Subject: tracked two-arm machine for small headings

We drive headings up to 4 m wide and 4 m high through soft to medium rock with hard bands. Today a cutting machine and a breaking machine take turns at the face. We want one tracked robot with two working arms, one with a rotating rock cutter and one with a hydraulic breaker, run from a seat or by radio. We expect to take 20 a year.

Between them the tools must work the face, roof and side walls. There is no sound floor for support legs. Stretched straight ahead, the cutter must still press 12 kN at its picks. The breaker needs blows of 500 J. Each arm must also lift 600 kg of steel support on top of its tool, and must stay up if a hose bursts.

The last metres of roof are unsupported, so the cab must stand at least 2.5 m behind the front of the machine and shelter the driver from falling rock. The face has no electric supply, but it is ventilated for engines. The machine must work ten hours without taking on energy, travel at 2.5 km/h and climb 1 in 5.

Without its arms the carrier may be 6.0 m long, 2.6 m wide and 3.4 m high. Ready to work, everything may weigh 17 t. Electrics are 24 V, like our fleet. Our tow bar couples at the front; its eye is 60 mm thick and takes a 40 mm pin.

You are a steel fabricator with a machine shop. We know you have no press or forging dies, and a run this short won't justify any.

The designer's answer:

**Where the weight sits**

The cab rule settles the layout. An engine at the tail would balance the arms, but it would push the cab forward under bare roof. So the engine goes in front, in an armoured hood, with the arms behind it and the cab front 3.0 m back. The price is an engine ahead of the front sprockets, which are the edge the machine tips over.

The cutter gives 3.6 kN m at a radius of 255 mm over the picks, so 14.1 kN. With the arm straight ahead the tool pin is at most 3.2 m past the sprockets. Taking the force 1.3 m beyond the pin, the tipping moment is 14.1 × 4.5 = 63 kN m. I estimate 15.8 t dry, with the centre of mass 0.62 m behind the sprockets when both arms are stretched. That rights the machine with 15.8 × 9.81 × 0.62 = 96 kN m.

Most of this comes from one plate. The front wall of the tail fuel tank is 175 mm thick and weighs 2.88 t, 3.04 m behind the sprockets: 86 kN m. Without it about 10 would remain. With 125 mm it would be 70, and a spare tenth is too little. Longer tracks under the hood would also do it, but a full-width engine bay would then have to stand above 900 mm of chain, and take view from the seat.

The arms can't stand side by side. Each swing cylinder lies across the deck and reaches 1,060 mm inward from its kingpin, so on one line the two would collide. I stagger them. The cutter arm stands in front of the cab, and the breaker arm stands beside it, 950 mm further back. That also brings the breaker's weight rearward.

**Reach, and a swing without a turntable**

The boom is 1,900 mm, the stick 1,450, and the foot sits 250 ahead of the kingpin. The hardest point of the roof is its left corner, which belongs to the rear arm. With the machine half a metre from the face, that corner is 4.31 m from the boom foot. Boom, stick and 1.2 m of breaker make 4.55 m.

No arm needs to turn further than 20° inward and 80° outward. A slewing ring would give a full circle nobody uses, and would put breaker shocks on its balls. A post on a 90 mm kingpin, turned by a cylinder on a 300 mm lever, is enough to turn the arm, though not to press 12 kN sideways. The 90/50 cylinder at 25 MPa gives 159 kN × 0.3 = 48 kN m at best. At the inward end the lever is only 177 mm, which leaves 28 pushing and 19 pulling. On a 1 in 5 cross slope I expect about 9 for the stretched arm, or some 14 with the 600 kg lift.

The pedestal has to survive the boom cylinder at its 30 MPa relief. That is π/4 × 110² × 30 = 285 kN on 483 mm, or 138 kN m, equal to 30 kN at the tool 4.65 m out. The column's middle is 0.55 m further back and sees 154 kN m. A 250 × 200 × 20 hollow section, modulus about 0.86 × 10⁶ mm³, then works at 180 MPa, and at about 213 with the arm swung 40° outward, against a yield of 345. The kingpin's bushes are 541 mm apart and carry about 270 kN each, or 40 MPa.

Boom and stick are welded boxes of 10 mm S355. At the elbow the boom's back and floor stop and two cheeks stand alone, so a 25 mm doubler brings each to 35 mm.

**Oil, and what holds the arms up**

A battery for ten hours would be heavy, and there is no supply for a cable, so a 75 kW diesel drives two load-sensing pumps of 120 L/min. At full load it burns about 20 L/h, and the tank holds 330 L.

The pumps share 64 kW. Cutter and feed alone can ask for 55, so the arms slow down when the breaker joins in. I accept that rather than fit a larger engine and cooler.

Each pitch joint has one cylinder: 110/65 for the boom, 100/60 for the stick, 100/50 for the tool. A load-holding valve sits directly on each cylinder's base port, and only a steel pipe runs on from it to the rod end. A burst hose therefore can't drop an arm.

I size hoses by flow. The stick cylinder at 190 mm/s takes 7,854 mm² × 190 = 90 L/min, so it gets 19 mm bore and 5.3 m/s. Hoses climb the booms in split clamps, so that made-up hoses can be laid in, and have a slack bow past each swing post.

**Two tools**

For the cutter I choose a radial piston motor of 1,000 cm³ straight on the shaft. A small fast motor with a gearbox would put every pick shock through gear teeth. The shaft runs in two taper roller bearings, in a housing bolted to the bracket, so the motor carries only the torque.

The breaker has oil lifting a piston against nitrogen. On the blow, oil above the collar and gas push with 22.5 + 6.8 kN, and oil below resists with 16.5. The net 12.8 kN over 55 mm gives 0.7 kJ before losses. I count on 550 J.

**Building twenty a year**

The structure is mostly plate, laser- or flame-cut and folded where a bend saves a weld, with sawn hollow sections for columns, cross beams and cab, all welded together, so it needs no press or forging dies. Pivot bores and the seats of drives and cutter are machined after welding, because heat would pull them out of line. The arms' boxes are welded as a trough, the boom's with baffles inside, and the floor closes them last. The cutter drum is the exception: a cored steel casting, since its wall curves and thickens from 26 to 38 mm toward the nose. Pivot pins and bushes are hardened and ground. Engine, pumps, valve banks, travel drives, chains, rollers, lamps and controls are bought, except for two valve driver boards.

Assembly starts with the welded carrier. Tracks, power pack, hood and control box follow, then the arms one joint at a time, the valve banks, the cab, and last hoses and looms. For service the side doors open to 100°, and hatches of 680 × 440 mm lie over the engine bay and the control box. Four stop buttons cut the valve supply, the engine and the fuel.

**What holds and what doesn't**

- Carrier size: met. 5.36 m long from tow jaw to tail, 2.31 m wide over the exhaust outlet, 3.04 m to the roof guard. The arms stand higher, about 3.5 m with the booms at 30°.
- Mass: I budgeted 13 t, but the pieces add up to about 15.8 t dry, or 16.2 t with fuel and oil. Under 17 t, to be weighed.
- Face, roof and walls: the roof corners are in reach, and so are the side walls, though their feet only from beside the machine. The foot of the face straight ahead is missed, because over the hood the right boom must stay above about 32°. A longer stick would cost press and lift; may one of your present machines clear that strip?
- 12 kN at the picks: the motor's torque is worth 14.1 kN and the machine stays down without support legs, at 63 of 96 kN m. The arm itself presses that hard only downward. Upward at full stretch the stick's cylinder has 126 kN × 0.28 m = 35 kN m; the weight takes about 15, which leaves 7 kN at 2.75 m. Sideways the swing gives 42 or 29 kN m at 4.9 m, so 8 or 6 kN. Missed in those directions. That takes a 120/70 stick cylinder, pulling 187 kN, and a 130/60 for the right swing, pulling 261. The boom and its cylinder, pins, posts and track grip need new sums.
- 600 kg on each tool: tipping is safe on the level, at 41 of 96 kN m. Facing down 1 in 5, a centre of mass 1 m up leaves only 64, and the cutter's press alone can take 63. So the computer has a tilt sensor, and on that slope it must let the picks reach only 3.5 m past the sprockets, not 4.5: 14.1 × 3.5 = 49 kN m. That limit has still to be programmed and tested. The machine must then stand a metre nearer the face. On lesser slopes the limit eases in proportion. I estimate 191 of 238 kN for the boom, all 147 for the tool, and 127 of 126 for the stick. At its worst pose the stick is just short: missed, though its valve will hold the load. The larger cylinder cures that; the tool, with no reserve, needs it too.
- 500 J: to be tested.
- Hose burst: met.
- Cab position: met, 3.07 m from tow jaw to roof edge. Falling rock: 8 mm guard over a 4 mm roof, to be tested.
- Ten hours: met, about 16 at full load.
- Travel: 3.0 km/h, met. The travel hoses run at about 12 m/s there, which wastes power and heats the oil. They must grow to 19 mm bore, which brings 93 L/min down to 5.5 m/s.
- 1 in 5: met. Two drives of 14 kN m at 344 mm pull 81 kN; slope and rolling ask about 45.
- Seat or radio: levers and a receiver are both fitted; the radio's range is to be tested.
- 24 V, and the tow bar: met, with 75 mm between the jaws and a 40 mm pin.
- Fatigue life of the welds at pedestals, posts and arms: not proved. I expect sharp weld corners to pass yield locally at full side force. A crack could drop an arm, so these joints must be reinforced to a calculated life.

**Open points**

Not yet in the model that follows:
- Cylinders, travel hoses, the reach limit and welds hold up its release.
- The foot of the face waits for your answer.

design.py (build123d, millimetres) builds the pieces and their assembly, and ends with product, the parts list, where each made piece names the folder of its shop programs. Its other words: bodies: what moves as one, the first standing still; joins: how the copies of a body hold; joints: a tree, each at 0 in the pose drawn; stops: copies that meet at the end of a range; loops: pins that close a linkage; couples: gears, screws, belts and cables; cables: drawn only; order: each copy with the way it comes from, and how far; show: about six seconds of the product at work; yearly: how many are made in a year; spec: the ratings, loads, sizes and flows of such a product; drives: what moves each axis; tools: tool points with their payload. Part 1 of 6:

FILE: design.py
"""Tracked dual-arm tunnel mining robot: a diesel-hydraulic crawler with a breaker arm and a cutter arm."""

import math
from collections import namedtuple
from functools import cache

from build123d import *


# x runs across, y rearward from the face of the hood, z up from the floor. Left and right are as seen from the hood end.
SIDES = (-1, 1)
SPOT, HOLD_D = 2, 8  # depth of a seat that is faced after welding, and the holes that hold the plate for that
SEAM = 0.2  # root gap round a piece that is welded into a hole
END_PLAY = 0.5  # along a pin
RUN, TIGHT = 0.12, 0.08  # a pin's play comes off the pin; a bush's press is added to the bush
PITCH = {3: 0.5, 5: 0.8, 6: 1, 8: 1.25, 10: 1.5, 12: 1.75, 16: 2, 20: 2.5}  # ISO 261 coarse threads
FINE = 1.5  # pitch of port and plug threads
CLEAR = {3: 3.4, 5: 5.5, 6: 6.6, 8: 9, 10: 11, 12: 13.5, 16: 17.5, 20: 22}  # ISO 273 clearance holes

# ---- Hood and bumper
BODY, NOSE, CORNER = 1100, 770, 50  # half widths of the body and of its flat face; angle of the corner panels
CORNER_Y = (BODY - NOSE) * math.tan(math.radians(CORNER))
BUMPER_Z, BUMPER_H, BUMPER_W, BUMPER_PROUD, BUMPER_END = 595, 160, 100, 35, 1419
FLOOR_Z, FLOOR_T = BUMPER_Z + BUMPER_H, 20
SILL = FLOOR_Z + FLOOR_T
TOW_W, TOW_Y, TOW_JAWS, TOW_D = 510, -50, (615, 715), 40
LINCH_Z = TOW_JAWS[0] - 8.2
BELLY = ((0, BUMPER_Z), (970, 310), (1479, 345))  # y, z of its upper face
SKID_X, SKIN_T, PILLAR_Y, BULKHEAD_Y, WING_Y = 385, 12, 1425, 1480, 1780
ARMOUR_T, ARMOUR_TOP, CENTRE_W, FLANK_X = 10, 1645, 1080, 548
FLANK_BOLTS = [(x, z) for x in (587, 694) for z in (838, 978, 1226, 1553)]
PALE, PALE_Z = (950, 390), 1048
PALE_SCREWS = [(x, PALE_Z + z) for x in (-447, -149, 149, 447) for z in (-168, 168)]
HATCH, HATCH_AT, HATCH_SCREWS = (170, 125), (280, 950), 140
NAME, NAME_Z = (690, 230), 1406
NAME_SCREWS = [(x, NAME_Z + z) for x in (-322, 322) for z in (-92, 92)]
POCKET, POCKET_AT = (130, 196), (310, 1253)  # along the corner panel, and height
POST_Y, DOOR_Y, DOOR_Z, DOOR_HINGES, LATCH_Z = (405, 565), (555, 1420), (782, 1738), (950, 1560), 1410
DOOR_T, DOOR_SWING, LATCH_IN, DOOR_STOP_Z, PANEL_HOLE = 4, 100, 40, 1250, 22.4
SLOT, SLOT_COLUMNS, SLOT_TOP, SLOT_PITCH, SLOTS = (290, 26), (822, 1202), 1632, 46.5, 13
HANDLE_AT, HANDLE = (1012, 930), 150
DOOR_HOLDS = [(DOOR_Y[0] + 20, z) for z in DOOR_HINGES] + [(HANDLE_AT[0], HANDLE_AT[1] + s * (HANDLE / 2 + 3)) for s in SIDES]  # they screw the door to the mill's table, and lie under hinges and handle
LID_T, LID_BAND_Z, LID_END = 8, 1745, 1850
LID = ((-4, 1640), (-4, 1684), (600, 1894), (LID_END, 1894))  # y, z of its inner face
LID_CORNER = ((790, 14), (BODY - LID_T, 590), (BODY - LID_T, 385, 1768))
LID_SCREWS, BAND_SCREW = [(x, 1430) for x in (-900, -300, 300, 900)], (sum(POST_Y) / 2, 1762)
HOOD_LAMP = (610, 120)
INTAKE = (-680, 1300)
SERVICE, SERVICE_LAP, SERVICE_T, LID_HATCH = (680, 440), 30, 3, (250, 880)  # opening of the hatches on the lid and the rear housing
SERVICE_SCREWS = [(s * (SERVICE[0] + SERVICE_LAP) / 2, t * 180) for s in SIDES for t in SIDES]
BELLY_DRAINS = ((-700, 60, 50), (700, 60, 50), (270, 115, 160))  # x, from the knee, diameter

# ---- Chassis
DECK_Z, DECK_T, DECK_STEP, REAR_W, TAIL_Y = 1100, 15, 2850, 910, 4900
MAIN_X, MAIN_T, BEAM, BEAM_Z, BEAMS_Y = 700, 20, 200, 420, (2650, 3600)
RIB_DEPTH = 150  # of the ribs under the deck
HOSE_PORT, TRAVEL_PORT, LOOM_PORT, FUEL_PORT = (520, 1190), (560, 1950), (0, 1185), (-530, 800)  # in bulkhead, deck, rear housing and cross webs
GROMMETS = {  # opening, its corner radius, and the plate's thickness
    "Bulkhead trim": ((280, 150), 40, SKIN_T), "Deck trim": ((130, 130), 64, DECK_T), "House trim": ((540, 90), 30, 5),
    "Floor grommet": ((50, 50), 24, 8), "Frame grommet": ((34, 34), 16, MAIN_T),
}
TAIL_W, TAIL_D, TAIL_Z, TAIL_T = 1150, 350, (720, 1640), 12
COUNTERWEIGHT_T = 175  # the tank's front wall; it outweighs the cutter's pick force at full reach
FUEL_TAPS = {"Fuel valve": (-530, 770), "Check valve": (-530, 1000), "Drain valve": (-330, 740)}  # x, z in that wall
HOUSE_Y, HOUSE_W, HOUSE_Z, HOUSE_T = (4220, 4880), 890, (1470, 1780), 5
HOUSE_PLAY = 3  # between the side walls and the cover's rear flange
HOUSE_SCREWS, AERIAL_AT = [(x, 1495) for x in (-750, 750)], (-500, 4330)
RAIL_X, RAIL_Y, RAIL_Z, RAIL_D = 1060, (2290, 2600, 2810), (1430, 1950), 30

# ---- Tracks
GAUGE, SHOE_W, LINK, LINKS, TEETH = 1900, 400, 171, 40, 25  # the sprocket takes a bush in every second gap
PIN_Z, RAIL_H, CHAIN_TOP = 65, 50, 835
WRAP = LINK / 2 / math.sin(2 * math.pi / TEETH)
SPROCKET_Y, IDLER_Y, AXLE_Z, TOP_ROLLER_Y = 1950, 4297, PIN_Z + WRAP, 3120
ROLLERS_Y, ROLLER_R, ROLLER_BOLT = [2420 + 288 * k for k in range(6)], 70, (105, 48)
FRAME_Y, FRAME_Z, FRAME_W, FRAME_T = (2340, 3940), (295, 520), 220, 15
FRAME_BOTTOM, FRAME_TOP, DRIVE_PLATE_T = 25, 20, 40  # plates
DRIVE_BOLTS, DRIVE_PCD, DRIVE_BORE, DRIVE_SEAT, DRIVE_RATIO = 10, 300, 240, 348, 50
DRIVE_END, DRIVE_HOLDS = 2400, [(y, AXLE_Z + s * z) for y, z in ((2110, 125), (2290, 80)) for s in SIDES]  # the holes screw the plate to the mill's table
ADJUSTER_Y, ADJUSTER_BLOCK, HAND_HOLE_Y = 3130, 70, 3330
PRONG_X, YOKE_PLAY, YOKE_KEY = (70, 150), 1.5, 70  # flanges of the idler's fork, and the yoke that slides in it
STEP_Y, STEP_Z, STEP_OUT = (3300, 3650), 495, 90  # under the cab door

# ---- Power pack and controls
CRANK = (0, 950, 1090)
ENGINE_FEET = [(x, y) for x in (60, 640) for y in (-290, 290)]
PUMP_X, PUMP_L, SAE_C = -130, 280, 114.5  # SAE J744 C flange: four bolts on a 114.5 square, 127 pilot
OIL_TANK, OIL_TANK_AT, TANK_T = (1040, 380, 640), (0, 270, SILL + 15), 4
OIL_TANK_FEET = [(s * 555, y) for s in SIDES for y in (-130, 130)]
FILTER_X, FILTER_PCD, SUCTION, OIL_DRAIN, PAD_T = 300, 150, (-400, 110), (-250, 35), 12
COOLER_AT, COOLER_FEET = (960, 1000), [(x, y) for x in (-50, 50) for y in (-405, 405)]
BATTERIES, BATTERY_LUG = [(-900, 680), (-900, 1160)], 195
AIR_FILTER_Z, SILENCER_AT, HANGER = 1680, (350, 1700), 150
PIPE_D, PIPE_WALL, PIPE_BEND, ELBOW_LEG, DIFFUSER_SCREWS = 84, 2, 130, 200, 130
PIPE_PATH = ((20, 1625 - ELBOW_LEG), (20, 1625), (20 - BODY, 1625))  # from the scrubber to the left wing
BANKS, BANK_FEET, COVER = {-1: (-890, 2610), 1: (900, 2010)}, [(x, y) for x in (-50, 50) for y in (-155, 155)], (370, 420, 315)
COVER_SCREWS, COVER_SWITCHES, MOUNT_H = 176, ((110, -140), (110, 120)), 70
BOX, BOX_AT, GLANDS, PANEL_T = (640, 420, 200), (0, 4560), range(-240, 241, 60), 5
BOX_FEET = [(x, y) for x in (-350, 350) for y in (-150, 150)]
BOX_SCREWS = [(x, y) for x in (-305, 305) for y in (-195, 195)]
PANEL_SCREWS = [(x, y) for x in (-270, 270) for y in (-160, 160)]
BOARD, BOARDS_AT = (170, 110), [(-170, -80), (40, -80)]
BOARD_HOLES = [(x, y) for x in (-80, 80) for y in (-50, 50)]
MODULES = {"Computer": ((-150, 90), (190, 120, 60)), "Radio receiver": ((60, 90), (110, 100, 45)), "Safety relay": ((200, 90), (70, 100, 110)), "Fuse block": ((215, -70), (70, 120, 50))}

# ---- Cab
CAB_X, CAB_Y, CAB_Z, CAB_TUBE, CAB_T, CAB_FLOOR_T = (-420, 800), (3000, 4150), (1456, 3026), 60, 4, 8
CAB_WALL, GUARD_T, AIR_UNIT_AT, AIR_UNIT_SCREWS = 6, 8, (-100, 2000), 400  # of the tubes; the plate on the roof
CAB_CABLES, LAMP_CABLE_X, FUEL_CAP = (190, 4050), 330, (-900, 5135)
CAB_FEET = [(x, y) for x in (CAB_X[0] + CAB_TUBE / 2, CAB_X[1] - CAB_TUBE / 2) for y in (3330, 4030)]  # under the sills
HANDHOLD = (3060, 1750)
MULLION_X, WINDOW_Z, FASCIA, EAVES = -185, (2230, 2840), 135, 30
SCREEN, QUARTER, BACK_WINDOW, SIDE_WINDOW = (-150, 730), (-350, -220), (-250, 630), (3200, 3800)
CAB_DOOR_Y, CAB_DOOR_Z, CAB_HINGES, CAB_HANDLE, CAB_LATCH_Z = (3100, 3900), (1500, 2940), (1700, 2700), (3150, 1880), 2080
ROOF_LAMPS, ROOF_LAMP_Z, SIDE_LAMP, WIPER_AT = (-400, -213, 555), 2950, (850, 2080), (170, 2975)
SEAT_AT, SEAT_FEET = (190, 3780), [(x, y) for x in (-180, 180) for y in (-150, 150)]
CONSOLE_X, CONSOLE_Y, PEDAL_AT, SCREEN_AT, FOOT_SCREWS = 370, 3690, (190, 3230), (-20, 3220), 130

# ---- Arms. In a link's own frame x runs along it, z up and y along the pins.
ARMS = {"left": ((-780, 3300), -1), "right": ((40, 2350), 1)}  # kingpin, and the way that is outward
POSES = {"left": (6, 30, -76, 80), "right": (56, 27, -72, 80)}  # swing, boom, stick, and the line of the tool's pins
RANGES = ((-20, 80), (-10, 70), (-125, -5), (-45, 105))
TOOL_LOAD = 600  # kg
CLEAR_POSES = {  # how the other axes stand, from the pose as drawn, for an axis to run through its range clear of the carrier and the floor
    "left": ({"left boom": 25}, {"left swing": 60, "left stick": 50}, {"left swing": 60, "left boom": 20}, {"left swing": 60}),
    "right": ({"left swing": 40, "right boom": 30}, {"right swing": 23, "right stick": 45}, {"right boom": 15}, {"right boom": 5}),
}
FOOT, BOOM, STICK, ROCKER, TOOL_LINK, TOOL_PINS = (250, 2050), 1900, 1450, 380, 350, 300
LIFT_BASE, LIFT_ROD, CROWD_BASE, CROWD_ROD, TILT_BASE, ROCKER_AT = (300, 1570), (1010, -205), (430, 270), (-360, 245), (60, 420), (1230, 30)
BOOM_W, STICK_W, ARM_T, EAR_T, HEAD_T, ARM_BEND = 230, 180, 10, 15, 20, 25
BOOM_TOP, BOOM_FLOOR = ((11, 74), (950, 153), (1590, 99), (1590, -62)), (20, 1720)  # back and floor are welded to the foot's sleeve
BOOM_CHIN = ((1080, -72), (1080, -235), (1320, -81))
STICK_TOP, STICK_FLOOR = ((200, -45), (200, 283), (STICK, 60)), (47, 1428)  # they are welded to the sleeves that they end on
DOUBLER_X, DOUBLER_T = (1380, 1480), 25  # tail of the plates that thicken the elbow's fork
GUIDES = {"boom": ((560, 28), (1300, 30)), "stick": ((520, 100),)}
HOSE = {12: 21, 16: 24, 19: 28}  # outside diameter by bore: ISO 18752 compact spiral hose for 35 MPa, which bends to radii of 90, 100 and 120
HOSE_BEND = 5  # radius of a hose's turn into its valve, in diameters
GUIDE, GUIDE_PITCH, GUIDE_SCREWS, CLAMP_H, CLAMP_BORES = (180, 30), 34, 156, 25, (26, 26, 26, HOSE[19])
GUIDE_OUT = EAR_T + CLAMP_H
Bows = namedtuple("Bows", "stick crowd lift")  # where the hoses to these pass the post, in its frame
BOWS = {  # by arm and side of it; they leave each hose slack at every swing and lift
    ("left", -1): Bows((110, -270, 2140), (380, -270, 2160), (250, -210, 1970)),
    ("left", 1): Bows((110, 215, 2120), (120, -130, 2270), (200, 210, 2020)),
    ("right", -1): Bows((110, -215, 2120), (-10, -190, 2120), (170, -230, 1890)),
    ("right", 1): Bows((60, 465, 2190), (390, 230, 1970), (280, 180, 2230)),
}
MANIFOLD_TOP, MANIFOLD_FRONT = (20, 60, 52, 20), (20, 60)  # its ways from the middle: to the four ways of a clamp, in two rows; to crowd and lift
BUNDLE_D = {"left": 90, "right": 105}  # the sleeve round an arm's hoses, from its bank to its manifold
COUPLING_L, COUPLING_WALL, COUPLING_GAP = 80, 3, 20  # the steel couplings of the hoses on the stick, and from them to the clamp's middle
SENSOR_ARM, SENSOR_H, SENSOR_DROPS = 185, 34, {"Sensor lever": 35 + END_PLAY, "Deep sensor lever": 60 + END_PLAY}
EYE_W, EYE_GAP, EAR_GAP, CHEEK_GAP = 60, 62, 200, 250
LINK_IN = EAR_GAP / 2 - 2 * END_PLAY - EYE_W
BOSS = {50: 110, 60: 120, 70: 140, 90: 146}  # by pin
SLEEVE = {50: 100, 70: 130, 90: 146}
BUSH = {50: (62, 60), 60: (75, 60), 70: (85, 70), 90: (100, 80)}  # seat and length
EYE = {50: (52, 75), 60: (60, 85)}  # radius, and from pin to foot
FLAG_OUT, FLAG_T, SPIGOT = 16, 10, (30, 13)
PIN_THREAD, PIN_TAIL = 45, 25  # the nut's end of a pin in the rockers
KING_Z, KING_BOSS, THRUST_T, DIAPHRAGMS_Z = (1130, 1840), 40, 8, (1490, 1768 - END_PLAY)
COLUMN, COLUMN_WALL, COLUMN_Y, COLUMN_TOP = (250, 200), 20, 200, 1850
COLUMN_RIB, COLUMN_TAB = BEAM - 2 * EAR_T, 100  # length of the ribs under the columns, and of their tabs
LUG_R, LUG_PRONG = 100, 30  # round the kingpin's bosses, and beside the column
CHEEK_T, KING_COLLAR = 25, 160  # the post's cheeks, and its tube between swing lever and diaphragm
SWING_Z, SWING_LEVER, SWING_MID, SWING_BASE = 1260, 300, 30, (1060, 250)
ANCHOR, ANCHOR_Y, KING_GREASE_Z = 120, 70, 1400
BAFFLES_X, BAFFLE_H, BAFFLE_TAB = (265, 505, 870, 1370), 100, 50  # the third stands on the boom's floor, the others hang under its back

Ram = namedtuple("Ram", "name bore rod pin closed stroke speed sense hose")  # a double-acting cylinder, the way that it turns its link as it runs out, and its hoses
PRESSURE, RELIEF = 25, 30  # MPa of the pumps, and of the port relief valves
SWING = Ram("Swing", 90, 50, 50, 832, 460, 105, 1, HOSE[12])
LIFT = Ram("Lift", 110, 65, 60, 914, 531, 110, 1, HOSE[16])
CROWD = Ram("Crowd", 100, 60, 60, 1132, 749, 190, -1, HOSE[19])
TILT = Ram("Tilt", 100, 50, 50, 970, 594, 180, -1, HOSE[19])
RAMS = (SWING, LIFT, CROWD, TILT)
RAM_WALL, RAM_CAP, RAM_STOP, RAM_PISTON, RAM_GLAND, RAM_PORT, ROD_PORT = 10, 22, 30, 55, 70, 27, 5
PORT_THREAD, PORT_PITCH, PORT_DEPTH, PORT_STUD = 27, 2, 19, 16  # ISO 9974-1 port M27 x 2, and the length of a fitting's stud
PORT_BOSS, PORT_BOSS_D, PORT_BEVEL, PORT_BORE, PORT_HOLE = 28, 42, 6, 19, 24  # the boss, the way through it, and its hole in the tube
HOLDING_VALVE, HOSE_TAIL, TAIL_OFFSET = (90, 80, 50), (34, 18), 20  # its block; diameter and length of its two hose tails, and their place along it
RAM_PIPE, PIPE_OUT = 20, 22  # steel pipe 20 x 2.5 to the rod's side, and its height over the ports
BANJO_H, BANJO_HEAD, BANJO_UNION = 40, (32, 8), (32, 50)  # its ring; its bolt's head across flats and high; its union across and long
ROOT_FACE, RING_GROOVE, BACKUP_T = 1.5, (-48, -41.8), 1.4  # of the cap's weld; the gland's O-ring with its back-up ring

# ---- Breaker, along its own z from the face of the cap plate
CAP_X, CAP_T, CAP_END, BREAKER_OFFSET, BREAKER_D, BREAKER_EAR_T = 125, 30, 550, 320, 240, 20
HEAD_Z, BARREL_Z, NOSE_Z, NOSE_R, CHISEL_D, CHISEL_Z = 130, 470, 740, 87, 75, (585, 1110)
TIE_RODS = [(s * 58, t * 69) for s in SIDES for t in SIDES]
CAP_BOLTS = [(s * 84, t * 28) for s in SIDES for t in SIDES]
HAMMER, COLLAR_Z, WAIST_Z = (66, 80, 70), (270, 405), (322, 348)  # piston diameters; its collar, and the waist in that, as it strikes
BLOW, DASHPOT = 70, 20  # the piston's room above and below the place where it strikes
SLEEVE_D, SLEEVE_PROUD, HEAD_SPIGOT = 100, 2.7, (110, 8)
GALLERIES = {"drive": (200, 246), "return": (316, 326), "pilot": (340, 350), "feed": (388, 408)}  # round the collar's bore
OIL_WAYS = {"drive": (0, 235, 20), "return": (0, 321, 8), "pilot": (28, 345, 8), "feed": (0, 398, 20)}  # from them to the valve: x, z, diameter
CHISEL_SEAT, CHISEL_DROP, RETAINER_Z, CHARGE_Z = 95, 40, 662, 92
CHISEL_HEAD, IMPACT_Z, CHISEL_BUSH, DUST_GROOVE = (56, 31), (535, 586), 60, (48, 54)
RETAINER_D, RETAINER_Y, STOP_PIN = 25, (-55, 52), (10, 57)  # the stop pin's diameter and y
FLUTE_D, FLUTE = 16, ((47, -147), (10, 2))  # axis of the chisel's four flutes: radius, and from the tip
NOSE_GROOVES = {"wiper": (462, 468, 4), "seal": (446, 455, 5), "leak": (435, 441, 3)}  # from, to, depth
SLEEVE_GROOVES = {"oil": (177, 186, 5), "leak": (162, 168, 3), "gas": (146, 155, 5)}
SLEEVE_RINGS, LEAK_X, LEAK_Z = (148, 180), -70, (165, 321, 438)  # the sleeve's O-rings; a gallery drains both leak grooves to the return
VALVE, VALVE_Z, VALVE_FLAT = (100, 70, 300), 140, 108
BREAKER_ELBOWS = {"return": 205, "feed": 160}  # how the two hose tails are turned
VALVE_SCREWS = [(s * 34, z) for s in SIDES for z in (195, 425)]
SPOOL_D, SPOOL_SHIFT, SPOOL_STEP, PLUG_L, PILOT_Z = (32, 25), 30, 336, 16, 163

# ---- Cutter, along its own z from the motor's seat on the flange plate
CUTTER_AT, CUTTER_TILT, FLANGE_PLATE, FLANGE_R, FLANGE_TOP = (500, -85), 36, 80, 240, 275
FLANGE_T, FLANGE_BACK, FLANGE_SEATS = FLANGE_PLATE - 2 * SPOT, CUTTER_AT[0] - SPOT, (374, 404)  # between the faced seats of motor and ring
FLANGE_HOLDS = [(x, s * y) for x, y in ((-156, 156), (235, 170)) for s in SIDES]  # they screw the plate to the mill's table
CUTTER_EAR_T, CUTTER_ROOF_X, SHELF_Z, CUTTER_CHEEK_Y = 25, 340, 85, 195
CUTTER_BOLTS, CUTTER_PCD, NECK_D, NECK_L, RING_D, CLAMP_RING_T = 12, 320, 250, 500, 375, 49.8
BEARING, BEARINGS_Z = (100, 180, 49), (135, 425)  # ISO 355 32220
SHAFT_Z, HUB_Z, HUB_D = (10, 645), (535, 650, 798), 180
CUP_SEAT, KEY_TIGHT, COLLAR_T, FILL_Z = BEARING[1] - 0.05, 0.04, 20, 240  # N7 and P9 seats
KEYS = {"Motor key": (80, 22, 14, 60, 90), "Drum key": (90, 25, 14, 590, 100)}  # DIN 6885, in pairs: shaft, width, height, middle, length
DRUM_Z, DRUM_SHOULDER, DRUM_NOSE, DRUM_WALL = (300, 790), (140, 360, 60), (113, 710, 80), (26, 38)  # the wall thickens toward the nose, where the casting is fed
DRUM_MOUTHS = NECK_D / 2 + 6, HUB_D / 2 + 1  # radii, as cast
NOSE_PICKS = ((30, 0.3, 35, 0), (30, 0.3, 155, 0), (30, 0.3, 275, 45), (65, 0.2, 95, 0), (65, 0.2, 215, 15), (65, 0.2, 335, 30), (72, 0.15, 5, 40), (72, 0.15, 185, 65))  # up the nose, sunk, round the axis, aimed inward
PICK_ROW, PICK_PITCH, PICK_TURN, PICKS, ATTACK, HOLDER_R = 385, 13.5, 135, 24, 40, 32
NOSE_CAP_T, NOSE_SCREWS, NOSE_BORE = 25, 154, 124  # circle of three screws
CAP_PICKS = ((38, 0, 60), (62, 120, 10), (67, 240, -45))  # radius, place round the axis, and how far it is aimed inward
DRUM_WEB = (545, 561)  # it holds the rear end of the hub
MOTOR_SIDE = 97
END_SCREWS = 54  # circle of three screws


# ======== Sketches that many pieces share


def polar(r, angle, about=(0, 0)):
    return about[0] + r * math.cos(math.radians(angle)), about[1] + r * math.sin(math.radians(angle))


def heading(a, b):
    return math.degrees(math.atan2(b[1] - a[1], b[0] - a[0]))


def height_on(a, b, x):
    """The second coordinate of the line a to b at x."""
    return a[1] + (b[1] - a[1]) * (x - a[0]) / (b[0] - a[0])


def outline(*marks):
    """A face, anticlockwise through corners (x, y) and round circles (x, y, r); a negative r is a hollow."""
    marks = [(*m, 0)[:3] for m in marks]
    pairs = list(zip(marks, marks[1:] + marks[:1]))
    normals = [heading(a, b) - math.degrees(math.acos((a[2] - b[2]) / math.dist(a[:2], b[:2]))) for a, b in pairs]
    with BuildSketch() as sketch:
        with BuildLine():
            for k, (a, b) in enumerate(pairs):
                if a[2]:
                    sweep = (normals[k] - normals[k - 1]) % 360 - 360 * (a[2] < 0)
                    ThreePointArc(*(polar(a[2], normals[k - 1] + sweep * f, a) for f in (0, 0.5, 1)))
                Line(polar(a[2], normals[k], a), polar(b[2], normals[k], b))
        make_face()
    return sketch.sketch


def folded(points, t, r):
    """The section of a bent sheet: points are the corners of one face, the metal lies on their left, r is the inner radius."""
    ways = [heading(a, b) for a, b in zip(points, points[1:])]
    out, back = [], []
    for point, before, after in zip(points[1:], ways, ways[1:]):
        turn = (after - before + 180) % 360 - 180
        near, far = (r + t, -r) if turn > 0 else (-r, r + t)
        centre = polar(near / math.cos(math.radians(turn / 2)), before + turn / 2 + 90, point)
        out.append((*centre, near))
        back.append((*centre, far))
    return outline(points[0], *out, points[-1], polar(t, ways[-1] + 90, points[-1]), *back[::-1], polar(t, ways[0] + 90, points[0]))


def half(*points):
    """Half the section of a turned piece, from (radius, z); a third number chamfers that corner, a negative one rounds it."""
    corners = []
    for before, point, after in zip(points[-1:] + points, points, points[1:] + points[:1]):
        corners += [polar(point[2], heading(point, other), point) for other in (before, after)] if point[2:] > (0,) else [point[:2]]
    with BuildSketch(Plane.XZ) as sketch:
        Polygon(*corners, align=None)
        for r, z, size in (p for p in points if () < p[2:] < (0,)):
            fillet(sketch.vertices().sort_by_distance((r, z))[0], -size)
    return sketch.sketch


def ring(bore, outside, low, high, edge=1):
    return half((bore / 2, low, edge), (outside / 2, low, edge), (outside / 2, high, edge), (bore / 2, high, edge))


def panel(xs, ys, r=0):
    """A rectangle between two x and two y, with corners of radius r."""
    return outline(*((x + sx * r, y + sy * r, r) for (x, sx), (y, sy) in (((xs[0], 1), (ys[0], 1)), ((xs[1], -1), (ys[0], 1)), ((xs[1], -1), (ys[1], -1)), ((xs[0], 1), (ys[1], -1)))))


def centred(size, at=(0, 0), r=0):
    return panel((at[0] - size[0] / 2, at[0] + size[0] / 2), (at[1] - size[1] / 2, at[1] + size[1] / 2), r)


def box_section(w, h, wall):
    """EN 10219 hollow section."""
    with BuildSketch() as sketch:
        RectangleRounded(w, h, 2 * wall)
        RectangleRounded(w - 2 * wall, h - 2 * wall, wall, mode=Mode.SUBTRACT)
    return sketch.sketch


def grooved(r, grooves):
    """Corners of the grooves (from, to, depth) in a bore of radius r, from the top down."""
    return [p for low, high, deep in grooves for p in ((r, high), (r + deep, high), (r + deep, low), (r, low))]


def blind_thread(d, depth, pitch=None):
    """Half the section of a tapped hole that goes down from z = 0, with its core drilled three pitches on."""
    pitch = pitch or PITCH[d]
    core, floor = round(d - pitch + 0.01, 1) / 2, -depth - 3 * pitch
    return half((0, 0), (0, floor - 0.6 * core), (core, floor), (core, -depth), (d / 2, -depth), (d / 2, 0))


@cache
def tapping(d, depth, pitch=None):
    with BuildPart() as hole:
        revolve(blind_thread(d, depth, pitch), Axis.Z)
    return hole.part


def drilling(d, depth):
    """A blind hole that goes down from z = 0, with the drill's point."""
    with BuildPart() as hole:
        revolve(half((0, 0), (0, -depth - 0.3 * d), (d / 2, -depth), (d / 2, 0)), Axis.Z)
    return hole.part


def on(origin, z=(0, 0, 1), x=None):
    """A place whose z, and x, point those ways."""
    return Plane(origin, x_dir=x or ((1, 0, 0) if abs(z[0]) < 1e-9 else (0, 1, 0) if abs(z[1]) < 1e-9 else (0, 0, 1)), z_dir=z).location


UP = (Align.CENTER, Align.CENTER, Align.MIN)
DOWN = (Align.CENTER, Align.CENTER, Align.MAX)
CUT = Mode.SUBTRACT


# ======== Pivots: a flagged pin is held in bosses and turns in the bushes of a sleeve or an eye


def greaseway(depth):
    """It goes down from z = 0, where it is tapped for a nipple."""
    with BuildPart() as way:
        revolve(half((0, 0), (0, -depth), (8 - FINE / 2, -depth), (8 - FINE / 2, -16), (8, -16), (8, 0)), Axis.Z)
    return way.part


def pin(d, span, sensed=False, greased=True):
    """It hangs from z = 0, the face of its boss. sensed: its far end is tapped for a sensor. Without a greaseway, its head takes the sensor."""
    r, end, top = (d - RUN) / 2, -span - END_PLAY, SPIGOT[1]
    with BuildPart() as part:
        revolve(half((0, end), (r - 1.5, end), (r, end + 4), (r, 0, 0.5), (SPIGOT[0] / 2, 0), (SPIGOT[0] / 2, top, 1), (0, top)), Axis.Z)
        with Locations((0, 0, top)):
            if greased:
                add(greaseway(top + span / 2 + 5), mode=CUT)
            else:
                add(tapping(16, 24), mode=CUT)
        if greased:
            with Locations(on((0, r, -span / 2), (0, 1, 0))):
                Cylinder(3, r, align=DOWN, mode=CUT)
        if sensed:
            with Locations(on((0, 0, end), (0, 0, -1))):
                add(tapping(16, 24), mode=CUT)
    return part.part


def rocker_pin(knuckle):
    """A nut on its far end keeps the loose rocker on. That end takes the sensor; at the knuckle it takes a second nipple, and each of the three bushes has its outlet."""
    r, t, top, shoulder, middle = (50 - RUN) / 2, PIN_THREAD / 2, SPIGOT[1], -CHEEK_GAP - END_PLAY, -CHEEK_GAP / 2
    end, aside = shoulder - PIN_TAIL, LINK_IN + EYE_W / 2
    with BuildPart() as part:
        revolve(half((0, end), (t, end, 1.5), (t, shoulder - 4), (t - 1.2, shoulder - 4), (t - 1.2, shoulder), (r, shoulder, 0.5), (r, 0, 0.5), (SPIGOT[0] / 2, 0), (SPIGOT[0] / 2, top, 1), (0, top)), Axis.Z)
        with Locations((0, 0, top)):
            add(greaseway(top - middle + 5), mode=CUT)
        with Locations(on((0, 0, end), (0, 0, -1))):
            add(greaseway(middle - aside - end + 5) if knuckle else tapping(16, 24), mode=CUT)
        with Locations(*(on((0, r, middle + k * aside), (0, 1, 0)) for k in ((-1, 0, 1) if knuckle else (0,)))):
            Cylinder(3, r, align=DOWN, mode=CUT)
    return part.part


def flag(d):
    with BuildPart() as part:
        extrude(outline((0, 0, d / 2 + 2), (d / 2 + FLAG_OUT, 0, 15)), FLAG_T)
        Hole(SPIGOT[0] / 2 + SEAM)
        with Locations((d / 2 + FLAG_OUT, 0)):
            Hole(CLEAR[10] / 2)
    return part.part


def bush(d):
    """A groove leads the grease round its middle."""
    seat, length = BUSH[d]
    r = (seat + TIGHT) / 2
    with BuildPart() as part:
        revolve(half((d / 2, -length, 1), (r - 0.8, -length), (r, -length + 2), (r, 0, 0.5), (d / 2, 0, 1), *grooved(d / 2, [(-length / 2 - 3, -length / 2 + 3, 1)])), Axis.Z)
    return part.part


def boss(d, length):
    with BuildPart() as part:
        revolve(ring(d, BOSS[d], -length, 0), Axis.Z)
        with Locations((d / 2 + FLAG_OUT, 0)):
            if length > 30:
                add(tapping(10, 18), mode=CUT)
            else:
                Hole(5)
    return part.part


def sleeve(d, length):
    """Bored right through; a bush is pressed flush into each end, and grease fills the room between."""
    with BuildPart() as part:
        revolve(ring(BUSH[d][0], SLEEVE[d], -length / 2, length / 2), Axis.Z)
    return part.part


def make_king_tube():
    """A seat at each end, with a shoulder for its bush; a nipple in its front fills the room between with grease. Swing lever and diaphragm are welded against its collar."""
    (seat, depth), r, end = BUSH[90], SLEEVE[90] / 2, (KING_Z[1] - KING_Z[0] - 2 * KING_BOSS - THRUST_T - 1) / 2
    middle = KING_Z[0] + KING_BOSS + THRUST_T + end
    low, high = SWING_Z + EYE_GAP / 2 + EAR_T - middle, DIAPHRAGMS_Z[0] - middle
    collar = [(r, low), (KING_COLLAR / 2, low, 1), (KING_COLLAR / 2, high, 1), (r, high)]
    with BuildPart() as part:
        revolve(half((seat / 2, -end, 1), (r, -end, 1), *collar, (r, end, 1), (seat / 2, end, 1), (seat / 2, end - depth), (47, end - depth), (47, depth - end), (seat / 2, depth - end)), Axis.Z)
        with Locations(on((KING_COLLAR / 2, 0, KING_GREASE_Z - middle), (1, 0, 0))):
            CounterBoreHole(8 - FINE / 2, 8, 15, 40)
    return part.part


def make_thrust_washer():
    with BuildPart() as part:
        revolve(ring(91, 142, 0, THRUST_T, 0.5), Axis.Z)
    return part.part


def make_pin_nut():  # KMK 9
    with BuildPart() as part:
        revolve(ring(PIN_THREAD, 65, 0, 13, 0.5), Axis.Z)
        with PolarLocations(32.5, 4):
            Box(5, 6, 30, mode=CUT)
    return part.part


def make_eye_spacer():
    with BuildPart() as part:
        Cylinder(42, 8, align=UP)
        Hole(25.5)
    return part.part


# ======== Cylinders, along z from the base pin; the ports face +x


def barrel_length(ram):
    return RAM_STOP + RAM_PISTON + ram.stroke + RAM_GLAND


def rod_length(ram):
    return ram.closed - 2 * EYE[ram.pin][1] - RAM_CAP - RAM_STOP - 5


def rod_thread(ram):
    return {50: 36, 60: 45, 65: 48}[ram.rod]


def ram_ports(ram):
    return RAM_PORT, barrel_length(ram) - RAM_GLAND + ROD_PORT


def eye(d):
    r, foot = EYE[d]
    with BuildPart() as part:
        extrude(outline((0, 0, r), (foot, -d / 2 - 5), (foot, d / 2 + 5)), EYE_W)
        Hole(BUSH[d][0] / 2)
    return part.part


def barrel(ram):
    """Honed tube, bevelled for a weld through its whole wall; the gland screws into its far end."""
    b, r, end = ram.bore / 2, ram.bore / 2 + RAM_WALL, barrel_length(ram)
    with BuildPart() as part:
        revolve(half((b, 0, 0.5), (b + ROOT_FACE, 0), (r, 3), (r, end, 1), (b + 3, end, 1), (b + 3, end - 28), (b + 3.5, end - 28), (b + 3.5, end - 34), (b + 1.5, end - 34), (b, end - 39)), Axis.Z)
        with Locations(*(on((r, 0, z), (1, 0, 0)) for z in ram_ports(ram))):
            Cylinder(PORT_HOLE / 2, RAM_WALL + 3, align=DOWN, mode=CUT)
    return part.part


def make_port_boss():
    """Welded over a hole in the tube, it gives the fitting a flat seat and its length of thread. The weld fills the bevel at its foot."""
    spigot, r = PORT_HOLE / 2 - SEAM, PORT_BOSS_D / 2
    with BuildPart() as part:
        revolve(half((0, -5), (spigot, -5, 0.5), (spigot, 0), (r, 0, PORT_BEVEL), (r, PORT_BOSS, 1), (0, PORT_BOSS)), Axis.Z)
        with Locations((0, 0, PORT_BOSS)):
            add(tapping(PORT_THREAD, PORT_DEPTH, PORT_PITCH), mode=CUT)
            Hole(PORT_BORE / 2)
    return part.part


def ram_cap(ram):
    """Its spigot backs the weld. Its boss stops the piston and leaves a ring of oil open to the port."""
    b = ram.bore / 2
    with BuildPart() as part:
        revolve(half((0, -RAM_CAP), (b + RAM_WALL, -RAM_CAP, 6), (b + RAM_WALL, ROOT_FACE - RAM_WALL), (b + ROOT_FACE, 0), (b - SEAM, 0), (b - SEAM, 9, 1), (b - 15, 9), (b - 15, RAM_STOP, 1), (0, RAM_STOP)), Axis.Z)
    return part.part


def gland(ram):
    """z = 0 is its shoulder on the tube. Outside: thread, and a groove for O-ring and back-up ring; inside: grooves for guide ring, rod seal and wiper."""
    b, r, (near, far) = ram.bore / 2, ram.rod / 2 + 0.25, RING_GROOVE
    outside = [(b - 6, -RAM_GLAND, 1), (b - 6, -51.5), (b - 0.1, -51.5, 1), (b - 0.1, near), (b - 3.1, near), (b - 3.1, far), (b - 0.1, far), (b - 0.1, -27), (b + 3, -27, 1.5), (b + 3, -5), (b + 1.5, -5), (b + 1.5, 0), (b + 16, 0, 0.5), (b + 16, 20, 2)]
    inside = [(r, 20, 1), *((radius, z) for low, high, deep in gland_grooves() for radius, z in ((r, high), (r - 0.25 + deep, high), (r - 0.25 + deep, low), (r, low))), (r, -RAM_GLAND, 1)]
    with BuildPart() as part:
        revolve(half(*outside, *inside), Axis.Z)
        with Locations((0, b + 5, 20), (0, -b - 5, 20)):  # for a pin spanner
            add(drilling(8, 10), mode=CUT)
    return part.part


def gland_grooves():
    """From, to and depth of the grooves for wiper, rod seal and guide ring."""
    return (10, 16, 4), (-10, -1, 5), (-42, -22, 2.5)


def ram_piston(ram):
    b, r = ram.bore / 2, rod_thread(ram) / 2
    with BuildPart() as part:
        revolve(half((r, 0, 1.5), (b - 0.3, 0, 2), (b - 0.3, 12), (b - 7, 12), (b - 7, 43), (b - 0.3, 43), (b - 0.3, RAM_PISTON, 2), (r, RAM_PISTON, 0.5)), Axis.Z)
        with Locations(*(on((0, s * (b - 14), 0), (0, 0, -1)) for s in SIDES)):  # a pin spanner draws it against the rod's shoulder
            add(drilling(8, 10), mode=CUT)
    return part.part


def rod(ram):
    """Its eye is friction-welded on over the whole end face, which is no wider than the eye's foot."""
    r, t, end = (ram.rod - 0.06) / 2, rod_thread(ram) / 2, rod_length(ram)
    with BuildPart() as part:
        revolve(half((0, 0), (t, 0, 2), (t, 44), (t - 1.5, 44), (t - 1.5, 50), (r - 1, 50), (r, 55), (r, end, max(0.5, (ram.rod - EYE_W + 1) / 2)), (0, end)), Axis.Z)
    return part.part


def seal(bore, outside, width):
    with BuildPart() as part:
        revolve(ring(bore, outside, 0, width, 0.5), Axis.Z)
    return part.part


def rod_seal(ram, k):
    low, high, deep = gland_grooves()[k]
    return seal(ram.rod - (1, 1.4, 0.06)[k], ram.rod + 2 * deep, high - low - 0.2)


def piston_seal(ram):
    """Drawn free: its lip stands between two guide rings."""
    b = ram.bore / 2
    with BuildPart() as part:
        revolve(half((b - 7, 0), (b - 0.05, 0, 0.5), (b - 0.05, 9), (b + 1.4, 12), (b + 1.4, 18.8), (b - 0.05, 21.8), (b - 0.05, 30.8, 0.5), (b - 7, 30.8)), Axis.Z)
    return part.part


def o_ring(bore, cord):
    with BuildPart() as part:
        Torus((bore + cord) / 2, cord / 2)
    return part.part


def backup_ring(ram):
    return seal(ram.bore - 6.2, ram.bore, BACKUP_T)


def make_holding_valve():
    """A twin overcentre valve on a banjo stud: the brake of its cylinder."""
    length, width, height = HOLDING_VALVE
    with BuildPart() as part:
        Cylinder(PORT_THREAD / 2, PORT_STUD, align=DOWN)
        extrude(centred((length, width), r=5), height)
        with Locations(*(on((-s * TAIL_OFFSET, s * width / 2, height / 2), (0, s, 0)) for s in SIDES)):
            Cylinder(HOSE_TAIL[0] / 2, HOSE_TAIL[1], align=UP)
    return part.part


def make_port_banjo():
    """It keeps the pipe close to the tube; its union points along +x."""
    with BuildPart() as part:
        Cylinder(PORT_THREAD / 2, PORT_STUD, align=DOWN)
        Cylinder(PORT_BOSS_D / 2, BANJO_H, align=UP)
        with BuildSketch(Plane.XY.offset(BANJO_H)):
            RegularPolygon(BANJO_HEAD[0] / 2, 6, major_radius=False)
        extrude(amount=BANJO_HEAD[1])
        with Locations(on((0, 0, PIPE_OUT), (1, 0, 0))):
            Cylinder(BANJO_UNION[0] / 2, BANJO_UNION[1], align=UP)
    return part.part


def elbow(d):
    """An adjustable 90 degree fitting, whose retained ring seals on the flat face of an ISO 9974-1 port; its crimped ferrule points along +x."""
    with BuildPart() as part:
        Cylinder(d / 2, round(0.7 * d), align=DOWN)
        with BuildSketch():
            RegularPolygon(0.85 * d, 6)
        extrude(amount=d / 2)
        Cylinder(0.7 * d, 2.3 * d, align=UP)
        with Locations(on((0, 0, 1.55 * d), (1, 0, 0))):
            Cylinder(0.5 * d, 1.5 * d, align=UP)
            with Locations((0, 0, 1.2 * d)):
                Cylinder(0.72 * d, 1.8 * d, align=UP)
    return part.part


# ======== Pedestal and swing post


def make_column():
    with BuildPart() as part:
        extrude(box_section(*COLUMN, COLUMN_WALL), COLUMN_TOP - DECK_Z)
    return part.part


def make_column_cap():
    with BuildPart() as part:
        extrude(centred((COLUMN[0] - 16, COLUMN[1] - 16), r=2 * COLUMN_WALL - 8), EAR_T)
        with Locations((-95, 0), (95, 0)):
            Hole(5)
        with Locations((0, 60)):  # vent
            Hole(8)
    return part.part


def make_column_gusset():
    with BuildPart() as part:
        extrude(outline((20, 0), (170, 0), (170, 30), (30, 680), (0, 680), (0, 20)), EAR_T)
    return part.part


def make_king_lug():
    with BuildPart() as part:
        extrude(outline((0, 0, LUG_R), (LUG_R, COLUMN_Y), (-LUG_R, COLUMN_Y)), 25)
        Hole(BOSS[90] / 2 + SEAM)
    return part.part


def make_king_fork():
    """The upper lug; its prongs are welded along the column's side walls."""
    side, end = COLUMN[0] / 2 + SEAM, COLUMN_Y + COLUMN[1] - 2 * COLUMN_WALL
    right = [(LUG_R + 80, 120, -80), (side + LUG_PRONG - 40, COLUMN_Y + 45, 40), (side + LUG_PRONG / 2, end), (side, end), (side - 2 * COLUMN_WALL, COLUMN_Y + 2 * COLUMN_WALL, -2 * COLUMN_WALL)]
    with BuildPart() as part:
        extrude(outline((0, 0, LUG_R), *right, *((-x, *rest) for x, *rest in right[::-1])), KING_BOSS)
        Hole(BOSS[90] / 2 + SEAM)
    return part.part


def make_anchor_block():
    with BuildPart() as part:
        Box(ANCHOR, ANCHOR, SWING_Z + EYE_GAP / 2 + 35 - DECK_Z, align=UP)
    return part.part


def make_anchor_lug():
    with BuildPart() as part:
        extrude(outline((0, 0, 55), (ANCHOR_Y, -54), (ANCHOR_Y, 54)), 25)
        Hole(25)
        with Locations((25 + FLAG_OUT, 0)):
            Hole(5)
    return part.part


def make_swing_lever():
    with BuildPart() as part:
        extrude(outline((0, 0, 105), (SWING_LEVER, 0, 70)), EAR_T)
        Hole(SLEEVE[90] / 2 + SEAM)
        with Locations((SWING_LEVER, 0)):
            Hole(BOSS[50] / 2 + SEAM)
    return part.part


def make_diaphragm():
    with BuildPart() as part:
        extrude(outline((-50, -CHEEK_GAP / 2 + 60, 60), (215, -CHEEK_GAP / 2), (215, CHEEK_GAP / 2), (-50, CHEEK_GAP / 2 - 60, 60)), 25)
        Hole(SLEEVE[90] / 2 + SEAM)
        with Locations((SENSOR_ARM, 0)):
            Hole(4)
    return part.part


def make_cheek():
    with BuildPart() as part:
        extrude(outline((-30, 1475), (320, 1540, 65), (220, 1800, 200), (*FOOT, 95), (70, 1855, -60), (-30, 1795), (-30, 1750), (-60, 1640, -100), (-30, 1530)), CHEEK_T)
        for at, d in ((FOOT, 70), (LIFT_BASE, 60)):
            with Locations(at):
                Hole(BOSS[d] / 2 + SEAM)
    return part.part


def make_post_lug():
    """It bears a boss of the lift cylinder beside the eye, so that the pin is sheared and not bent."""
    tube, low = math.sqrt(SLEEVE[90] ** 2 - EYE_GAP**2) / 2, DIAPHRAGMS_Z[0] + 25
    with BuildPart() as part:
        extrude(outline((tube, low + 15), (tube + 15, low), (230, low), (*LIFT_BASE, 72), (tube, 1700)), EAR_T)
        with Locations(LIFT_BASE):
            Hole(BOSS[60] / 2 + SEAM)
    return part.part


# ======== Boom, stick and tool linkage: boxes of four plates, bored after welding


def make_boom_side():
    with BuildPart() as part:
        extrude(outline((0, 0, 85), (690, -330, -250), (*LIFT_ROD, 76), (1400, -340, -255), (BOOM, 0, 86), (BOOM / 2, -135, 300)), ARM_T)
        for at, d in (((0, 0), SLEEVE[70]), ((BOOM, 0), BOSS[70]), (LIFT_ROD, BOSS[60])):
            with Locations(at):
                Hole(d / 2 + SEAM)
        with Locations((SENSOR_ARM, 0)):
            Hole(4)
    return part.part


def make_boom_doubler():
    """It makes each cheek of the elbow's fork 35 thick, and runs back over the closed box."""
    tail, full = DOUBLER_X
    with BuildPart() as part:
        extrude(outline((BOOM, 0, 86), (full, 86, 25), (tail, 18, 30), (full, -50, 25)), DOUBLER_T)
        with Locations((BOOM, 0)):
            Hole(BOSS[70] / 2 + SEAM)
    return part.part


def link_back(points, width):
    """The back of a box, with its end at the elbow folded down as a bulkhead."""
    with BuildPart() as part:
        extrude(Plane.XZ * folded(points[::-1], ARM_T, ARM_BEND), width / 2 - ARM_T, both=True)
    return part.part

def link_floor(ends, width):
    with BuildPart() as part:
        extrude(panel(ends, (ARM_T - width / 2, width / 2 - ARM_T)), ARM_T)
        with Locations((ends[0] + 200, 0)):  # vent
            Hole(6)
    return part.part


def make_boom_chin():
    """It closes the belly ahead of the lift cylinder's eye."""
    with BuildPart() as part:
        extrude(Plane.XZ * folded(BOOM_CHIN, ARM_T, 15), BOOM_W / 2 - ARM_T, both=True)
    return part.part


def make_boom_lug():
    with BuildPart() as part:
        extrude(outline(*((x, height_on(*BOOM_TOP[:2], x)) for x in (250, 520)), (*CROWD_BASE, 72)), EAR_T)
        with Locations(CROWD_BASE):
            Hole(BOSS[60] / 2 + SEAM)
    return part.part


def make_belly_lug():
    """It bears a boss of the lift cylinder's rod beside the eye."""
    x, z = BOOM_CHIN[0]
    with BuildPart() as part:
        extrude(outline((BAFFLES_X[2] - 10, z), (*LIFT_ROD, 69), (x, z - 110), (x, z - 10), (x - 10, z)), EAR_T)
        with Locations(LIFT_ROD):
            Hole(BOSS[60] / 2 + SEAM)
    return part.part


def make_boom_baffle():
    with BuildPart() as part:
        extrude(panel((ARM_T - BOOM_W / 2, BOOM_W / 2 - ARM_T), (0, BAFFLE_H)), EAR_T)
    return part.part


def make_floor_baffle():
    """Its tab is welded from outside, in a slot of the floor that closes the box."""
    with BuildPart() as part:
        add(make_boom_baffle())
        extrude(panel((-BAFFLE_TAB / 2, BAFFLE_TAB / 2), (-ARM_T, 0)), EAR_T)
    return part.part


def make_hose_guide():
    """The weld plate of a split hose clamp."""
    with BuildPart() as part:
        extrude(centred(GUIDE, r=6), EAR_T)
        with GridLocations(GUIDE_SCREWS, 0, 2, 1):
            Hole(4)
    return part.part


def make_clamp_half():
    with BuildPart() as part:
        extrude(centred(GUIDE, r=6), CLAMP_H)
        for way, bore in enumerate(CLAMP_BORES):
            with Locations(on((GUIDE_PITCH * (way - 1.5), 0, CLAMP_H), (0, 1, 0))):
                Hole(bore / 2)
        with GridLocations(GUIDE_SCREWS, 0, 2, 1):
            Hole(CLEAR[8] / 2)
    return part.part


def make_stick_side():
    with BuildPart() as part:
        extrude(outline((0, 0, 85), (STICK, 0, 70), (-255, 360, 15), (-275, 200), (-200, 70)), ARM_T)
        for at, d in (((0, 0), 70), ((STICK, 0), 50), (ROCKER_AT, 50)):
            with Locations(at):
                Hole(SLEEVE[d] / 2 + SEAM)
        with Locations((ROCKER_AT[0] - SENSOR_ARM, ROCKER_AT[1]), (SENSOR_ARM, 0)):
            Hole(4)
    return part.part


def make_stick_head():
    """It butts on the bulkhead of the stick's back."""
    with BuildPart() as part:
        extrude(outline((*CROWD_ROD, 78), (-150, 90), (STICK_TOP[0][0], 90), (STICK_TOP[0][0], 250), (*TILT_BASE, 70), (-255, 365, 55)), HEAD_T)
        for at, d in ((CROWD_ROD, 60), (TILT_BASE, 50)):
            with Locations(at):
                Hole(BOSS[d] / 2 + SEAM)
    return part.part


def make_rocker():
    """Bowed, so that it clears the tool's ear when the tool is curled in."""
    with BuildPart() as part:
        extrude(outline((0, 0, 55), (ROCKER / 2, -250, -250), (ROCKER, 0, 55), (ROCKER / 2, -230, 300)), 25)
        with Locations((0, 0), (ROCKER, 0)):
            Hole(25)
        with Locations((25 + FLAG_OUT, 0), (ROCKER - 25 - FLAG_OUT, 0)):
            Hole(5)
    return part.part


def make_link_bar():
    with BuildPart() as part:
        extrude(outline((0, 0, 48), (TOOL_LINK / 2, -636, -600), (TOOL_LINK, 0, 48), (TOOL_LINK / 2, 636, -600)), EYE_W)
        with Locations((0, 0), (TOOL_LINK, 0)):
            Hole(BUSH[50][0] / 2)
    return part.part


def make_link_web():
    with BuildPart() as part:
        extrude(panel((110, TOOL_LINK - 60), (-LINK_IN, LINK_IN)), HEAD_T)
    return part.part


def make_link_tube():
    """It keeps the grease of the lower pin between the link's bushes."""
    with BuildPart() as part:
        revolve(ring(64, 80, -LINK_IN, LINK_IN), Axis.Z)
    return part.part


def make_angle_sensor():
    with BuildPart() as part:
        revolve(half((0, -16), (8, -16, 0.6), (8, 0), (35, 0), (35, 26, 2), (10.1, 26), (10.1, 12), (0, 12)), Axis.Z)
    return part.part


def sensor_lever(drop):
    reach = SENSOR_ARM
    with BuildPart() as part:
        extrude(Plane.XZ * folded([(-14, SENSOR_H), (reach - 16, SENSOR_H), (reach - 16, -drop + 4), (reach + 12, -drop + 4)][::-1], 4, 2), 12, both=True)
        with Locations((0, 0, 12.2)):
            Cylinder(10, SENSOR_H - 14, align=UP)
        with Locations((reach, 0, -drop)):
            Hole(CLEAR[8] / 2, 10)
    return part.part


def make_hose_manifold():
    with BuildPart() as part:
        extrude(centred((220, 70), r=6), 12)
        Box(160, 70, 90, align=UP)
        with Locations((-95, 0), (95, 0)):
            Hole(CLEAR[10] / 2)
    return part.part


def make_grease_nipple():
    with BuildPart() as part:
        revolve(half((0, -12), (8, -12, 0.6), (8, 0), (4, 0), (4, 8), (8, 8), (8, 12, 1.5), (0, 12)), Axis.Z)
        with BuildSketch():
            RegularPolygon(11, 6)
        extrude(amount=6)
    return part.part


# ======== Breaker
# It takes 70 L/min at 14 MPa, and its head is charged with nitrogen at 2 MPa. Oil always stands in the feed gallery, under the collar,
# and lifts the piston against the gas. After 55 mm the collar uncovers the pilot gallery; oil passes to the spool's large end and drives it
# down, and the hollow spool lets the feed into the drive gallery, over the collar. Gas and oil drive the piston onto the chisel, with about
# 550 J, 600 times a minute. In the last 8 mm its waist opens the pilot gallery to the return; the feed, on the spool's small end, drives that
# back, and the drive gallery empties. With no rock under the chisel the collar closes the feed gallery, and the piston stops on the oil shut in.


def make_hook():
    with BuildPart() as part:
        extrude(outline((0, 0), (115, 0), (92, 48), (45, 105, 60), (-8, 135, 10), (45, 105, -33), (30, 40)), 25)
    return part.part


def tool_ear(marks, link_pin, t):
    with BuildPart() as part:
        extrude(outline(*marks), t)
        with Locations((0, 0), link_pin):
            Hole(BOSS[50] / 2 + SEAM)
    return part.part


def make_breaker_ear():
    return tool_ear([(0, 0, 72), (CAP_X, 35), (CAP_X, 450), (70, 450), (0, TOOL_PINS, 72), (-350, TOOL_PINS / 2, -295)], (0, TOOL_PINS), BREAKER_EAR_T)


def make_cap_plate():
    with BuildPart() as part:
        extrude(panel((25 - BREAKER_OFFSET, CAP_END - BREAKER_OFFSET), (-150, 150), 30), CAP_T)
        with Locations(*TIE_RODS):
            Hole(22)
        with Locations(*CAP_BOLTS):
            Hole(CLEAR[20] / 2)
    return part.part


def make_back_head():
    """It holds the nitrogen chamber; the step round its mouth takes an O-ring and holds the seal sleeve down."""
    r = BREAKER_D / 2
    with BuildPart() as part:
        revolve(half((0, 0), (r, 0, 2), (r, 22), (r - 10, 22), (r - 10, 66), (r, 66), (r, HEAD_Z, 2), (55.1, HEAD_Z), (55.1, HEAD_Z - SLEEVE_PROUD), (45, HEAD_Z - SLEEVE_PROUD, 1), (45, 38), (0, 38)), Axis.Z)
        with Locations(*TIE_RODS):
            Hole(CLEAR[20] / 2)
        with Locations(*(on((*at, 0), (0, 0, -1)) for at in CAP_BOLTS)):
            add(tapping(20, 30), mode=CUT)
        with Locations(on((r, 0, CHARGE_Z), (1, 0, 0))):
            CounterBoreHole(8 - FINE / 2, 8, 16, r - 40)
    return part.part


def make_breaker_cylinder():
    r, (_, collar, nose), (spigot, proud) = BREAKER_D / 2, [d / 2 for d in HAMMER], HEAD_SPIGOT
    (roof, mouth), *rings = GALLERIES.values()
    floor, end = COLLAR_Z[1] + DASHPOT, BARREL_Z + proud
    galleries = [p for low, high in rings[::-1] for p in ((collar, high), (collar + 6, high), (collar + 6, low), (collar, low))]
    with BuildPart() as part:
        revolve(half((SLEEVE_D / 2, HEAD_Z, 1), (r, HEAD_Z, 2), (r, BARREL_Z, 2), (spigot / 2 - 0.1, BARREL_Z), (spigot / 2 - 0.1, end, 1), (nose, end, 1), *grooved(nose, NOSE_GROOVES.values()),
                     (nose, floor, 2), (collar, floor), *galleries, (collar, mouth, 1), (collar + 6, mouth), (collar + 6, roof), (SLEEVE_D / 2, roof)), Axis.Z)
        with Locations(*TIE_RODS):
            Hole(CLEAR[20] / 2)
        with Locations((0, -VALVE_FLAT - 20, VALVE_Z - 5)):
            Box(BREAKER_D, 40, VALVE[2] + 10, align=UP, mode=CUT)
        with Locations(*(on((x, -VALVE_FLAT, z), (0, -1, 0)) for x, z in VALVE_SCREWS)):
            add(tapping(12, 23), mode=CUT)
        for x, z, d in OIL_WAYS.values():
            with Locations(on((x, -VALVE_FLAT, z), (0, -1, 0))):
                add(drilling(d, oil_way_depth(x, d)), mode=CUT)
        for at, way, depth in leak_holes():
            with Locations(on(at, way)):
                add(drilling(16 - FINE, depth), mode=CUT)
                Cylinder(8, 14, align=DOWN, mode=CUT)
        with Locations(*(on((LEAK_X, 0, z), (1, 0, 0)) for z in LEAK_Z)):
            Cylinder(2.5, -LEAK_X - nose, align=UP, mode=CUT)
    return part.part


def leak_holes():
    """Mouth, outward way and depth of the plugged holes that make the leak gallery."""
    r, middle = BREAKER_D / 2, (BARREL_Z - HEAD_Z) / 2
    return [((LEAK_X, 0, HEAD_Z), (0, 0, -1), middle + 1), ((LEAK_X, 0, BARREL_Z), (0, 0, 1), middle + 1), *(((-r, 0, z), (-1, 0, 0), r + LEAK_X + 2) for z in LEAK_Z)]


def oil_way_depth(x, d):
    """From the valve's seat until the whole drill is in the gallery."""
    return math.ceil(VALVE_FLAT - math.sqrt((HAMMER[1] / 2 + 6) ** 2 - (x + d / 2) ** 2))


def make_seal_sleeve():
    """It parts gas from oil: each has a seal inside and an O-ring outside, and what passes them drains from the grooves between."""
    r, seat, low, high = HAMMER[0] / 2, (SLEEVE_D - 0.06) / 2, HEAD_Z - SLEEVE_PROUD, COLLAR_Z[0] - BLOW
    (upper, lower), leak, deep = SLEEVE_RINGS, LEAK_Z[0], SLEEVE_D / 2 - 3.1 - seat
    outside = grooved(seat, [(lower, lower + 4.5, deep), (leak - 4, leak + 4, deep), (upper, upper + 4.5, deep)])
    with BuildPart() as part:
        revolve(half((r, low, 1), (seat, low, 1), *outside[::-1], (seat, high, 1), (r, high, 2), *grooved(r, SLEEVE_GROOVES.values())), Axis.Z)
        with Locations(on((0, 0, leak), (-1, 0, 0))):
            Cylinder(2.5, seat, align=UP, mode=CUT)
    return part.part


def make_breaker_piston():
    top, collar, nose = [(d - 0.06) / 2 for d in HAMMER]
    (a, b), low, high = WAIST_Z, HEAD_Z - 10, CHISEL_Z[0] - CHISEL_DROP
    with BuildPart() as part:
        revolve(half((0, low), (top, low, 3), (top, COLLAR_Z[0], -1.5), (collar, COLLAR_Z[0], 0.5), (collar, a), (collar - 3, a), (collar - 3, b), (collar, b),
                     (collar, COLLAR_Z[1], 0.5), (nose, COLLAR_Z[1], -1.5), (nose, high, 3), (0, high)), Axis.Z)
    return part.part
